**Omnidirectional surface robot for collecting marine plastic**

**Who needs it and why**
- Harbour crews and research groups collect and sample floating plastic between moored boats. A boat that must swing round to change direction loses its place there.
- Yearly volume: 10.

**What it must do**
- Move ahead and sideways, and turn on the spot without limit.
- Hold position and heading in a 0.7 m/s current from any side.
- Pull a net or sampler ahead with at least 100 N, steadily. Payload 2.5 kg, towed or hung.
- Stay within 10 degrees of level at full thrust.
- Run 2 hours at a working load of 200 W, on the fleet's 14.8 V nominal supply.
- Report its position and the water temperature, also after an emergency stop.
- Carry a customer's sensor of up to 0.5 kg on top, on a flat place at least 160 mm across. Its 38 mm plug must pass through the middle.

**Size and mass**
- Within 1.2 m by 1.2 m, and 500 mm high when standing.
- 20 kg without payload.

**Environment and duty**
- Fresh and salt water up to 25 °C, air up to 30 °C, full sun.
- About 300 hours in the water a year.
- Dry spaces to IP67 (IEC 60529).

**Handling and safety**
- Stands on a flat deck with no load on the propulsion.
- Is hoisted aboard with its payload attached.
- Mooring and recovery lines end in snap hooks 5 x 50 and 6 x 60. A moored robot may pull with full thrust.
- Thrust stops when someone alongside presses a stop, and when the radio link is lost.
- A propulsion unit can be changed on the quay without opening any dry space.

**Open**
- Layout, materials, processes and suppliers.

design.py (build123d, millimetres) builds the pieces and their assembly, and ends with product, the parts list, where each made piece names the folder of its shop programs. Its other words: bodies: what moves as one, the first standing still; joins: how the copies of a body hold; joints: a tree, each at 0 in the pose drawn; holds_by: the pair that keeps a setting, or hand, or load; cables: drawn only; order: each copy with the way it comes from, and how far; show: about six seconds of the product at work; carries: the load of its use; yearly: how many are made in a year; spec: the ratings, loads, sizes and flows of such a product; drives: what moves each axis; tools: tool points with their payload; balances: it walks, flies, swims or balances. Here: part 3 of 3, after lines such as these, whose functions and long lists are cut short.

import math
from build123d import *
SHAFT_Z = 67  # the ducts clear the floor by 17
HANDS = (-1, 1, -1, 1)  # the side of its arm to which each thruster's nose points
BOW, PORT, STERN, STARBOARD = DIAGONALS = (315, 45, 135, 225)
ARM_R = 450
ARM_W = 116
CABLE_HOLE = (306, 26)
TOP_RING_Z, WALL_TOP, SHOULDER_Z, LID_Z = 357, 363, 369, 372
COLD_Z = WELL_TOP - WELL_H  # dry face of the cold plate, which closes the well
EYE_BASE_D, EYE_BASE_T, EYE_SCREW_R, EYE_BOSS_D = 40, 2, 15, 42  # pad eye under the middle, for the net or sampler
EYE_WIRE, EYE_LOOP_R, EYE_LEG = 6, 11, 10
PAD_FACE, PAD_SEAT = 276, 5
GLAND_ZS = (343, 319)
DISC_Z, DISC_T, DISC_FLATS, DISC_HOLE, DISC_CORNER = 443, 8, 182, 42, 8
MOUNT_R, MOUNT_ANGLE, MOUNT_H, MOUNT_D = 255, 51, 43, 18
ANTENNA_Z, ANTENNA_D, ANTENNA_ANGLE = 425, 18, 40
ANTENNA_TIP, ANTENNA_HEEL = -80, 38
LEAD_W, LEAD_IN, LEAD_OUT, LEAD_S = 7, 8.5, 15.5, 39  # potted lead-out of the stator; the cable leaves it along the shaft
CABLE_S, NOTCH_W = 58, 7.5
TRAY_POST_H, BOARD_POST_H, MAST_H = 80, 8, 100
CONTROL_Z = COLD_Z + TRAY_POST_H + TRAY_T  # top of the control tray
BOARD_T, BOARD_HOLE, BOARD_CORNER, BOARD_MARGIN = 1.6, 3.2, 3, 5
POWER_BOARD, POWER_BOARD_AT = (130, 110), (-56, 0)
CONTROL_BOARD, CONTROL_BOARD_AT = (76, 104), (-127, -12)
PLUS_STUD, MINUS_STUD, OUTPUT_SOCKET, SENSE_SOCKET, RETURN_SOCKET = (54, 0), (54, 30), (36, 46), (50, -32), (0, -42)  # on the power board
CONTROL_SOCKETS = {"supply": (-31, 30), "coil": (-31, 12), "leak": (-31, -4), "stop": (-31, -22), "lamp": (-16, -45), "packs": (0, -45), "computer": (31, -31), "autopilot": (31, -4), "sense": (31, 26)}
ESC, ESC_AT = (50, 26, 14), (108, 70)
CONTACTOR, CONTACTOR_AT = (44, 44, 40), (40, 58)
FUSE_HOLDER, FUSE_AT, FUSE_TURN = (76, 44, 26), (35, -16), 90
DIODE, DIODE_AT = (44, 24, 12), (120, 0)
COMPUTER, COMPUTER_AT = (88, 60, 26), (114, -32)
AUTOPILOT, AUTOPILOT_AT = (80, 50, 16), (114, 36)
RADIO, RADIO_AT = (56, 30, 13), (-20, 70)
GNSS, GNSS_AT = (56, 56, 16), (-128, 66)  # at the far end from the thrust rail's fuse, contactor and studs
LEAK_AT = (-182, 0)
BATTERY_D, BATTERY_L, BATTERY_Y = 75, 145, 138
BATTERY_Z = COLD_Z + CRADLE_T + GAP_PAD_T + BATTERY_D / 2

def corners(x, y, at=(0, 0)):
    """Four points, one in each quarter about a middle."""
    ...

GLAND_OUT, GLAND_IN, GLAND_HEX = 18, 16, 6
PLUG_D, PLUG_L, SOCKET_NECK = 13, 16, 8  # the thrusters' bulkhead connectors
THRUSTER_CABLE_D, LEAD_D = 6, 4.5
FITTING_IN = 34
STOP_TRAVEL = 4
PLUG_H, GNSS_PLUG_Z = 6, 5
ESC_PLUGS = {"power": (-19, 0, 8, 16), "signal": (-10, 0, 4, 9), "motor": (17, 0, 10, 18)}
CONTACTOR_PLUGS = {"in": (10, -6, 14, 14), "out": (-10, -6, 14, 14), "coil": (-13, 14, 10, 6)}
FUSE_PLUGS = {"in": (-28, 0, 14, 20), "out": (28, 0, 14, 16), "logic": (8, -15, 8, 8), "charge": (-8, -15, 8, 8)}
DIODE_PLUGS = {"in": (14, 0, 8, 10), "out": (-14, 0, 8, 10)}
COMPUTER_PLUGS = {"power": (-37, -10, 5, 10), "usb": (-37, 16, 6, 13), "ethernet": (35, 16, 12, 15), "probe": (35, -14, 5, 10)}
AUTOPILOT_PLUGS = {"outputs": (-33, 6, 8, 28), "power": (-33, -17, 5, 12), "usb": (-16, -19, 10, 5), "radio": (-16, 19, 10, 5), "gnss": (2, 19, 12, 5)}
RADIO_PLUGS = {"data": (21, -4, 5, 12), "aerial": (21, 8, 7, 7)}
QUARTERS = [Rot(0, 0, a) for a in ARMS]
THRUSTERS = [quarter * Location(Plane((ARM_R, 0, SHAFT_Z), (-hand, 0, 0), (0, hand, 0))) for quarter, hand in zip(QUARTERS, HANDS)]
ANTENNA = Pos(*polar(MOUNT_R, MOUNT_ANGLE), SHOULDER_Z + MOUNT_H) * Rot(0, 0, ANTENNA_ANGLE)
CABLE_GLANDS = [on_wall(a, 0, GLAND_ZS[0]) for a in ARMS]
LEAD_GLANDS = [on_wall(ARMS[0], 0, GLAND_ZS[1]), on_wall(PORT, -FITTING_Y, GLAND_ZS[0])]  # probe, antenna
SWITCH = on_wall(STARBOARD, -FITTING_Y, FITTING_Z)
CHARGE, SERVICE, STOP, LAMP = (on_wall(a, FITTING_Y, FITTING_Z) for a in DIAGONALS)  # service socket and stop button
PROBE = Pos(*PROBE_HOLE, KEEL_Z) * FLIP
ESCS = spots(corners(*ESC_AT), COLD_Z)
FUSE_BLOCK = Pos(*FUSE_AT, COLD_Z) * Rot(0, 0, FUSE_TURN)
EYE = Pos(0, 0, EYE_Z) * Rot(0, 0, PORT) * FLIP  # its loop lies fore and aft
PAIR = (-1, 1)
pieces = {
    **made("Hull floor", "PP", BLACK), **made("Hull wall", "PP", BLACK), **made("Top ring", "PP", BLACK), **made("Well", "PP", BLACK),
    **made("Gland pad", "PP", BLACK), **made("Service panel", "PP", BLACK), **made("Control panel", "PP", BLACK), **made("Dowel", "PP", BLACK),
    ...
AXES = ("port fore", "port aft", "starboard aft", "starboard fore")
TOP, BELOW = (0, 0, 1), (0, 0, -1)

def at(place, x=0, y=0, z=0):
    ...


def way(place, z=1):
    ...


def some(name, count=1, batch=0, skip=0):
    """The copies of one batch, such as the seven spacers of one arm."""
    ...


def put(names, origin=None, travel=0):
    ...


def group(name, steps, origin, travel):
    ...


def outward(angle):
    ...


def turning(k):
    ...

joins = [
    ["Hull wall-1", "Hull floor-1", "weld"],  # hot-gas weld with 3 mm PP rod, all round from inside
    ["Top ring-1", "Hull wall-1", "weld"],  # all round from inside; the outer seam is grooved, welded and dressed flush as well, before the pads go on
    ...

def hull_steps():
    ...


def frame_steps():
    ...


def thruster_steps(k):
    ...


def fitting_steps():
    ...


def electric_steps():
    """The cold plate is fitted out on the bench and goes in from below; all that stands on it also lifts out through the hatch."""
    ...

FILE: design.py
def lid_steps():
    disc = [put("Disc bracket-1"), put("Disc-1", TOP, 10), put(some("Disc screw", 4), TOP, 20), put(some("Disc nut", 4), BELOW, 15)]
    return [
        put("Lid seal-1", TOP, 10), *group("lid", [put("Lid rim-1"), put("Lid face-1", TOP, 10), {"put": ["Lid sealant-1"], "in_place": "poured"}], TOP, 20), put(some("Rim screw", 8), TOP, 35),
        *group("disc", disc, TOP, 20), put(some("Bracket screw", 8), TOP, 35),
        *group("antenna mount", [put("Antenna mount-1"), put("Insert M5-17", TOP, 12)], TOP, 30), put(some("Screw M4", 2, skip=9), TOP, 50),
        put("Antenna-1", TOP, 15), put("Antenna cap-1", outward(ANTENNA_ANGLE + 180), 12),
    ]


def lead(d, colour, *path):
    """A cable along straight runs; each corner has a bend of 3.1 diameters, or of the radius that follows its place."""
    radii = [p[3] if len(p) > 3 else 3.1 * d for p in path]
    path = [Vector(*p[:3]) for p in path]
    ways = [(b - a).normalized() for a, b in zip(path, path[1:])]
    through = [(path[0], ways[0])]
    for corner, radius, before, after in zip(path[1:], radii[1:], ways, ways[1:]):
        reach = radius * math.tan(math.radians(before.get_angle(after)) / 2)
        through += [(corner - before * reach, before), (corner + after * reach, after)]
    through.append((path[-1], ways[-1]))
    through = [stop for stop, last in zip(through, [None, *through]) if not last or (stop[0] - last[0]).length > 0.5]
    return {"d": d, "finish": colour + " rubber", "through": [["frame", [round(v, 2) for v in p], [round(v, 4) for v in w]] for p, w in through]}


def plug(place, size, plugs, name, x=0, y=0, z=0):
    return tuple(at(place, plugs[name][0] + x, plugs[name][1] + y, size[2] + PLUG_H + z))


def esc(k, name, across=0):
    return plug(ESCS[k], ESC, ESC_PLUGS, name, 0, across)


def on_power_board(spot, along=0, across=0, up=0):
    stud = STUD_H if spot in (PLUS_STUD, MINUS_STUD) else 0
    return (POWER_BOARD_AT[0] + spot[0] + along, POWER_BOARD_AT[1] + spot[1] + across, COLD_Z + BOARD_POST_H + BOARD_T + stud + up)


def on_control_board(name, across=0, along=0):
    return (CONTROL_BOARD_AT[0] + CONTROL_SOCKETS[name][0] + along, CONTROL_BOARD_AT[1] + CONTROL_SOCKETS[name][1] + across, CONTROL_Z + BOARD_POST_H + BOARD_T)


def low(height):
    """A level for cables over the cold plate."""
    return COLD_Z + height


def high(height):
    """A level for cables over the control tray."""
    return CONTROL_Z + height


def rise(point, z):
    return [point, (point[0], point[1], z)]


def drop(z, point):
    return rise(point, z)[::-1]


def beside(x, point):
    """Level onto a terminal's lug."""
    return [(x, point[1], point[2]), point]


def thruster_cable(k):
    """From the stator, out of the nose cone, in an arc to the arm's root, up through it and into its plug."""
    side, lead_z = HANDS[k], SHAFT_Z + (LEAD_IN + LEAD_OUT) / 2
    hole = (CABLE_HOLE[0], side * CABLE_HOLE[1])
    path = [(ARM_R, side * LEAD_S, lead_z), (ARM_R, side * CABLE_S, lead_z), (ARM_R, side * CABLE_S, 120, 28), (352, side * 42, 152, 140), (*hole, 190), (*hole, 288, 40), (333, 0, GLAND_ZS[0]), (PAD_FACE + GLAND_HEX + PLUG_L, 0, GLAND_ZS[0])]
    return lead(THRUSTER_CABLE_D, "black", *((*at(QUARTERS[k], *p[:3]), *p[3:]) for p in path))


def pigtail(k):
    turn, (x, y) = 1 if k < 2 else -1, ((205, 25), (-125, 170))[k % 2]
    return lead(THRUSTER_CABLE_D, "black", at(CABLE_GLANDS[k], 0, 0, -GLAND_IN), at(CABLE_GLANDS[k], 0, 0, -51), (turn * x, turn * y, low(51)), *drop(low(51), esc(k, "motor")))


def output_pair(k, spot):
    """Plus lands on the inner pole of the XT60, at its square end; minus on the outer, at its chamfered end."""
    z = low(66) if spot[0] > 0 else low(36)
    return [lead(3.5, colour, *rise(esc(k, "power", -pole * math.copysign(2, spot[1])), z + 2 * pole), *drop(z + 2 * pole, on_power_board(spot, -pole * math.copysign(XT60_PITCH / 2, spot[0])))) for pole, colour in ((1, "red"), (-1, "black"))]


def pack_leads(side):
    """Plus runs on top of minus as far as the fuse block; the thermistor's lead runs back beside the pack."""
    y, x = side * BATTERY_Y, 75 - 3 * side
    plus, minus = ([(PACK_X, y, z), (120, y, z), (x, side * 84, z)] for z in (PACK_Z + LUG, PACK_Z - LUG))
    return [lead(5, "red", *plus, *beside(x, plug(*FUSE_ON, "in", LUG * side, 0, LUG))),
            lead(5, "black", *minus, *[(x, -52, low(22))] * (side < 0), *beside(x, on_power_board(MINUS_STUD, 0, LUG * side, LUG))),
            lead(2, "white", (PACK_X, y + side * 8, PACK_Z), (96, y + side * 8, PACK_Z), (96, y + side * 8, low(73)), (96, side * 106, low(73)), (-104, side * 106, low(73)), (-127 + 2 * side, -104, low(73)), (-127 + 2 * side, -104, high(27)), *drop(high(27), on_control_board("packs", 0, 2 * side)))]


CONTACTOR_ON = (Pos(*CONTACTOR_AT, COLD_Z), CONTACTOR, CONTACTOR_PLUGS)
FUSE_ON = (FUSE_BLOCK, FUSE_HOLDER, FUSE_PLUGS)
DIODE_ON = (Pos(*DIODE_AT, COLD_Z), DIODE, DIODE_PLUGS)
COMPUTER_ON = (Pos(*COMPUTER_AT, CONTROL_Z), COMPUTER, COMPUTER_PLUGS)
AUTOPILOT_ON = (Pos(*AUTOPILOT_AT, CONTROL_Z), AUTOPILOT, AUTOPILOT_PLUGS)
RADIO_ON = (Pos(*RADIO_AT, CONTROL_Z), RADIO, RADIO_PLUGS)
PACK_X, PACK_Z = BATTERY_L / 2 + 12, BATTERY_Z
GNSS_PLUG = (GNSS_AT[0], GNSS_AT[1] - GNSS[0] / 2 - 4, CONTROL_Z + MAST_H + GNSS_PLUG_Z)
ANTENNA_AXIS = ANTENNA_Z - SHOULDER_Z - MOUNT_H
XT60_PITCH, STUD_H, LUG = 7.2, 10, 2.6

# Rails
#   14.8 V thrust, 48 A, briefly 84: two packs in parallel > fuse block (80 A) > contactor > power board (shunt and its amplifier, four fuses of 20 A) > XT60 > four speed controllers of 30 A.
#     Each speed controller limits the current in its own winding: 15 A for good, which is 12 A from the packs, and 24 A for five seconds.
#     Block, contactor and both studs stand together, and plus and minus run side by side, which leaves under 3 uT at the compass; the autopilot takes that out by the measured current.
#   14.8 V logic, 1.5 A: fuse block (5 A) > main switch > control board (fuse 3 A, shunt and its amplifier). It stays on after a stop; the main switch takes it away, and the contactor drops with it.
#   12 V, 0.5 A, from the control board: contactor coil and lamp. It sags to 10 V on empty packs, at which the coil still holds.
#   5 V, 2.3 A, from the control board: computer, autopilot and leak detector; radio and satellite receiver through the autopilot.
#   Charging, 16.8 V 10 A: socket > charge diode > fuse block (15 A) > packs; return on the minus stud. Without a charger the socket is dead.
#   All fuses are changed through the control tray's window. The packs' XT90 plugs, beside the tray, are pulled first.
# Heat
#   Controllers (16 W at 48 A) and packs (23 W) stand on the cold plate, whose 0.16 m2 give about 20 W/K to still water; each pack has 1.4 K/W to the plate.
#   At 48 A in full sun, with air of 30 C and water of 25 C, the plate stays at 28 C, the packs at 45 C and the air inside at 47 C; at the working load the packs stay at 32 C.
# Drivers and inputs
#   Each stator: its speed controller, by a three-core cable through the arm, a keyed plug and a bulkhead socket. No encoders or brakes: commutation is sensorless.
#   Each speed controller: one pulse output of the autopilot, 1100 to 1900 us.
#   Contactor coil: 12 V > stop button (normally closed) > coil > transistor Q1, which the autopilot holds on only while the radio link is up.
#   The stop button's second contact: control board > autopilot, which then also sets all thrust to zero. No two sockets of the control board take the same plug.
#   Lamp: transistor Q2. Leak probe: transistor Q3 > autopilot. Thrust current, and the voltage behind the contactor: sense lead > control board > autopilot.
#   Pack voltage, logic current and the packs' thermistors: control board > autopilot, also while the contactor is open.
#     Thrust is taken back from 50 C in a pack; each pack's protection board refuses a charge above 45 C.
#   Water probe and service socket: computer. Antenna: radio. Radio, satellite receiver and computer: serial and USB ports of the autopilot.
cables = [
    *[thruster_cable(k) for k in range(4)],
    *[pigtail(k) for k in range(4)],
    *[cable for k, spot in enumerate(corners(*OUTPUT_SOCKET)) for cable in output_pair(k, spot)],
    *[lead(2, "white", *rise(esc(k, "signal"), low(76)), *[(-20, -70, low(76))] * (k == 2), (50, y, low(76)), (50, y, high(34)), *drop(high(34), plug(*AUTOPILOT_ON, "outputs", 0, y - 25))) for k, y in enumerate((34, 28, 22, 16))],
    *[cable for side in PAIR for cable in pack_leads(side)],
    lead(7, "red", plug(*FUSE_ON, "out", 0, 0, 3.6), plug(*FUSE_ON, "out", 8, -1, 3.6), plug(*CONTACTOR_ON, "in", -2, -12, 3.6), plug(*CONTACTOR_ON, "in", 0, 0, 3.6)),
    lead(7, "red", plug(*CONTACTOR_ON, "out", 0, 0, 3.6), *drop(plug(*CONTACTOR_ON, "out", 0, 0, 3.6)[2], on_power_board(PLUS_STUD))),
    lead(3.5, "red", at(CHARGE, 0, 3, -FITTING_IN), at(CHARGE, 0, 3, -FITTING_IN - 22), (178, -90, low(63)), (160, -30, low(63)), *drop(low(63), plug(*DIODE_ON, "in"))),
    lead(3.5, "red", *rise(plug(*DIODE_ON, "out"), low(52)), *drop(low(52), plug(*FUSE_ON, "charge"))),
    lead(3.5, "black", at(CHARGE, 0, -3, -FITTING_IN), at(CHARGE, 0, -3, -FITTING_IN - 18), (186, -88, low(58)), (160, -30, low(58)), (70, 27, low(60)), *drop(low(60), on_power_board(MINUS_STUD, -4))),
    lead(2.5, "red", *rise(plug(*FUSE_ON, "logic"), low(58)), (66, -78, low(58)), (-80, -92, low(62)), (-140, -106, low(62)), at(SWITCH, 0, -4, -FITTING_IN - 28), at(SWITCH, 0, -4, -FITTING_IN)),
    lead(2.5, "red", at(SWITCH, 0, 4, -FITTING_IN), at(SWITCH, 0, 4, -FITTING_IN - 20), (-192, -20, high(37)), (-178, 20, high(37)), *drop(high(37), on_control_board("supply", 2))),
    lead(2.5, "black", *rise(on_power_board(RETURN_SOCKET), high(37)), *drop(high(37), on_control_board("supply", -2))),
    lead(3, "grey", *rise(plug(*CONTACTOR_ON, "coil"), low(60)), (-110, 84, low(64)), (-184, 6, low(64)), (-184, 6, high(29)), *drop(high(29), on_control_board("coil"))),
    lead(2.5, "grey", *rise((LEAK_AT[0], LEAK_AT[1] + 18, low(10)), low(16)), (-178, -16, low(56)), (-178, -16, high(29)), *drop(high(29), on_control_board("leak"))),
    lead(3.5, "yellow", at(STOP, 0, 0, -FITTING_IN), at(STOP, 0, 0, -FITTING_IN - 20), (-180, 70, high(43)), (-180, -10, high(43)), *drop(high(43), on_control_board("stop"))),
    lead(3.5, "grey", at(LAMP, 0, 0, -FITTING_IN), at(LAMP, 0, 0, -FITTING_IN - 30), *drop(high(37), on_control_board("lamp"))),
    lead(3.5, "red", *rise(on_control_board("computer"), high(47)), (-70, -76, high(47)), (55, -76, high(47)), *drop(high(47), plug(*COMPUTER_ON, "power"))),
    lead(5, "grey", *rise(on_control_board("autopilot"), high(45)), (-70, 46, high(45)), (40, 46, high(45)), *drop(high(45), plug(*AUTOPILOT_ON, "power"))),
    lead(3, "grey", *rise(on_control_board("sense"), high(28)), *drop(high(28), on_power_board(SENSE_SOCKET))),
    lead(3.5, "black", *rise(plug(*COMPUTER_ON, "usb"), high(54)), *drop(high(54), plug(*AUTOPILOT_ON, "usb"))),
    lead(3, "grey", *rise(plug(*RADIO_ON, "data"), high(41)), *drop(high(41), plug(*AUTOPILOT_ON, "radio"))),
    lead(3, "black", GNSS_PLUG, *rise((GNSS_PLUG[0], GNSS_PLUG[1] - 16, GNSS_PLUG[2]), high(55)), (-60, 56, high(55)), *drop(high(55), plug(*AUTOPILOT_ON, "gnss"))),
    lead(5.5, "blue", at(SERVICE, 0, 0, -FITTING_IN), at(SERVICE, 0, 0, -FITTING_IN - 45), (149, 40, high(58)), *drop(high(58), plug(*COMPUTER_ON, "ethernet"))),
    lead(LEAD_D, "black", *rise(at(PROBE, 0, 0, -GLAND_IN), 289), (316, 0, GLAND_ZS[1]), (235, 0, GLAND_ZS[1]), (178, -40, high(54)), *drop(high(54), plug(*COMPUTER_ON, "probe"))),
    lead(LEAD_D, "black", at(ANTENNA, ANTENNA_HEEL, 0, ANTENNA_AXIS), (*at(ANTENNA, ANTENNA_HEEL + 22, 0, ANTENNA_AXIS), 35), (*at(LEAD_GLANDS[1], 22, 44, 62), 44), (*at(LEAD_GLANDS[1], 0, 0, 42), 34), at(LEAD_GLANDS[1], 0, 0, -70), (100, 108, GLAND_ZS[0]), (40, 100, high(38)), *drop(high(38), plug(*RADIO_ON, "aerial"))),
]

# Thrust toward the nose of each thruster, for going ahead, going to port and turning to port.
SURGE, SWAY, YAW = (1, -1, -1, 1), (-1, -1, 1, 1), (-1, 1, -1, 1)


def run(*moves):
    return {name: -1080 * hand * sum(move[k] for move in moves) for k, (name, hand) in enumerate(zip(AXES, HANDS))}


product = {
    "name": "Four-armed omnidirectional surface robot",
    "yearly": 10,
    "pieces": pieces,
    "bodies": {"frame": ["Hull floor-1"], **{name + " rotor": turning(k) for k, name in enumerate(AXES)}, "knob": ["Switch knob-1"], "button": ["Stop button-1"]},
    "joins": joins,

    "joints": [
        *[{"name": name, "type": "hinge", "on": "frame", "moves": name + " rotor", "at": at(place), "axis": way(place)} for name, place in zip(AXES, THRUSTERS)],
        {"name": "main switch", "type": "hinge", "on": "frame", "moves": "knob", "at": at(SWITCH), "axis": way(SWITCH, -1), "range": [0, 90], "holds_by": ["Main switch-1", "Switch knob-1"]},
        {"name": "stop", "type": "slide", "on": "frame", "moves": "button", "at": at(STOP), "axis": way(STOP, -1), "range": [0, STOP_TRAVEL], "holds_by": ["Stop switch-1", "Stop button-1"]},
    ],
    # Direct drive at 0.027 N m an ampere: 15 A in the winding rated, 24 A peak, 3300 rpm; about 40 N of thrust each.
    # The peak serves for reversing and for yaw, which doesn't trim the hull: the autopilot holds the sum of surge and sway to the rated 113 N, and takes it back beyond 10 degrees of trim.
    "drives": [{"joint": name, "by": [f"Stator-{k + 1}", f"Magnet ring-{k + 1}"], "rated": 0.4, "peak": 0.64, "speed": 19800, "brake": False} for k, name in enumerate(AXES)],
    "tools": [{"on": "Tow eye-1", "at": at(EYE, z=EYE_BASE_T + EYE_LEG + EYE_LOOP_R), "payload_kg": 2.5}],
    # It swims: water line at z = 235 in fresh water, the deck 42 above it (36 with the payload); it rights itself with 20.7 N m at 10 degrees.
    # With the payload on the eye, 113 N trim it 3 degrees towing (7.6 N m, all decks dry), and 7 at most running free (16.7 N m).
    "balances": True,
    "cables": cables,
    "order": [*hull_steps(), *frame_steps(), *[step for k in range(4) for step in thruster_steps(k)], *fitting_steps(), *electric_steps(), *lid_steps()],
    "show": [
        {"move": {"main switch": 90}, "seconds": 0.6}, {"light": True, "seconds": 0.4},
        {"move": run(SURGE), "seconds": 1.8, "steady": True}, {"move": run(SURGE, SWAY), "seconds": 1.6, "steady": True}, {"move": run(SURGE, SWAY, YAW), "seconds": 1.6, "steady": True},
    ],
    "carries": [{"on": [copy], "newtons": 115, "way": outward(STERN)} for copy in ("Tow eye-1", "Tow pin-3")],  # full thrust against a towed net, or against a mooring line
    "spec": {
        "size": [2 * ARM_R + ARM_W, 2 * ARM_R + ARM_W, DISC_Z + DISC_T],
        "grams": 20000,
        "volts": 14.8, "watts": 200, "run_hours": 2, "ip": 67,
        "loads": [
            *[{"on": f"Duct-{k + 1}", "newtons": 50, "way": way(place), "at": at(place)} for k, place in enumerate(THRUSTERS[:2])],  # peak thrust on an arm of each hand
            {"on": "Eye bolt-1", "newtons": 125, "way": list(TOP)},  # lifted by two eyes, with its payload
            {"on": "Tow eye-1", "newtons": 25, "way": list(BELOW)},  # the payload
        ],
    },
}
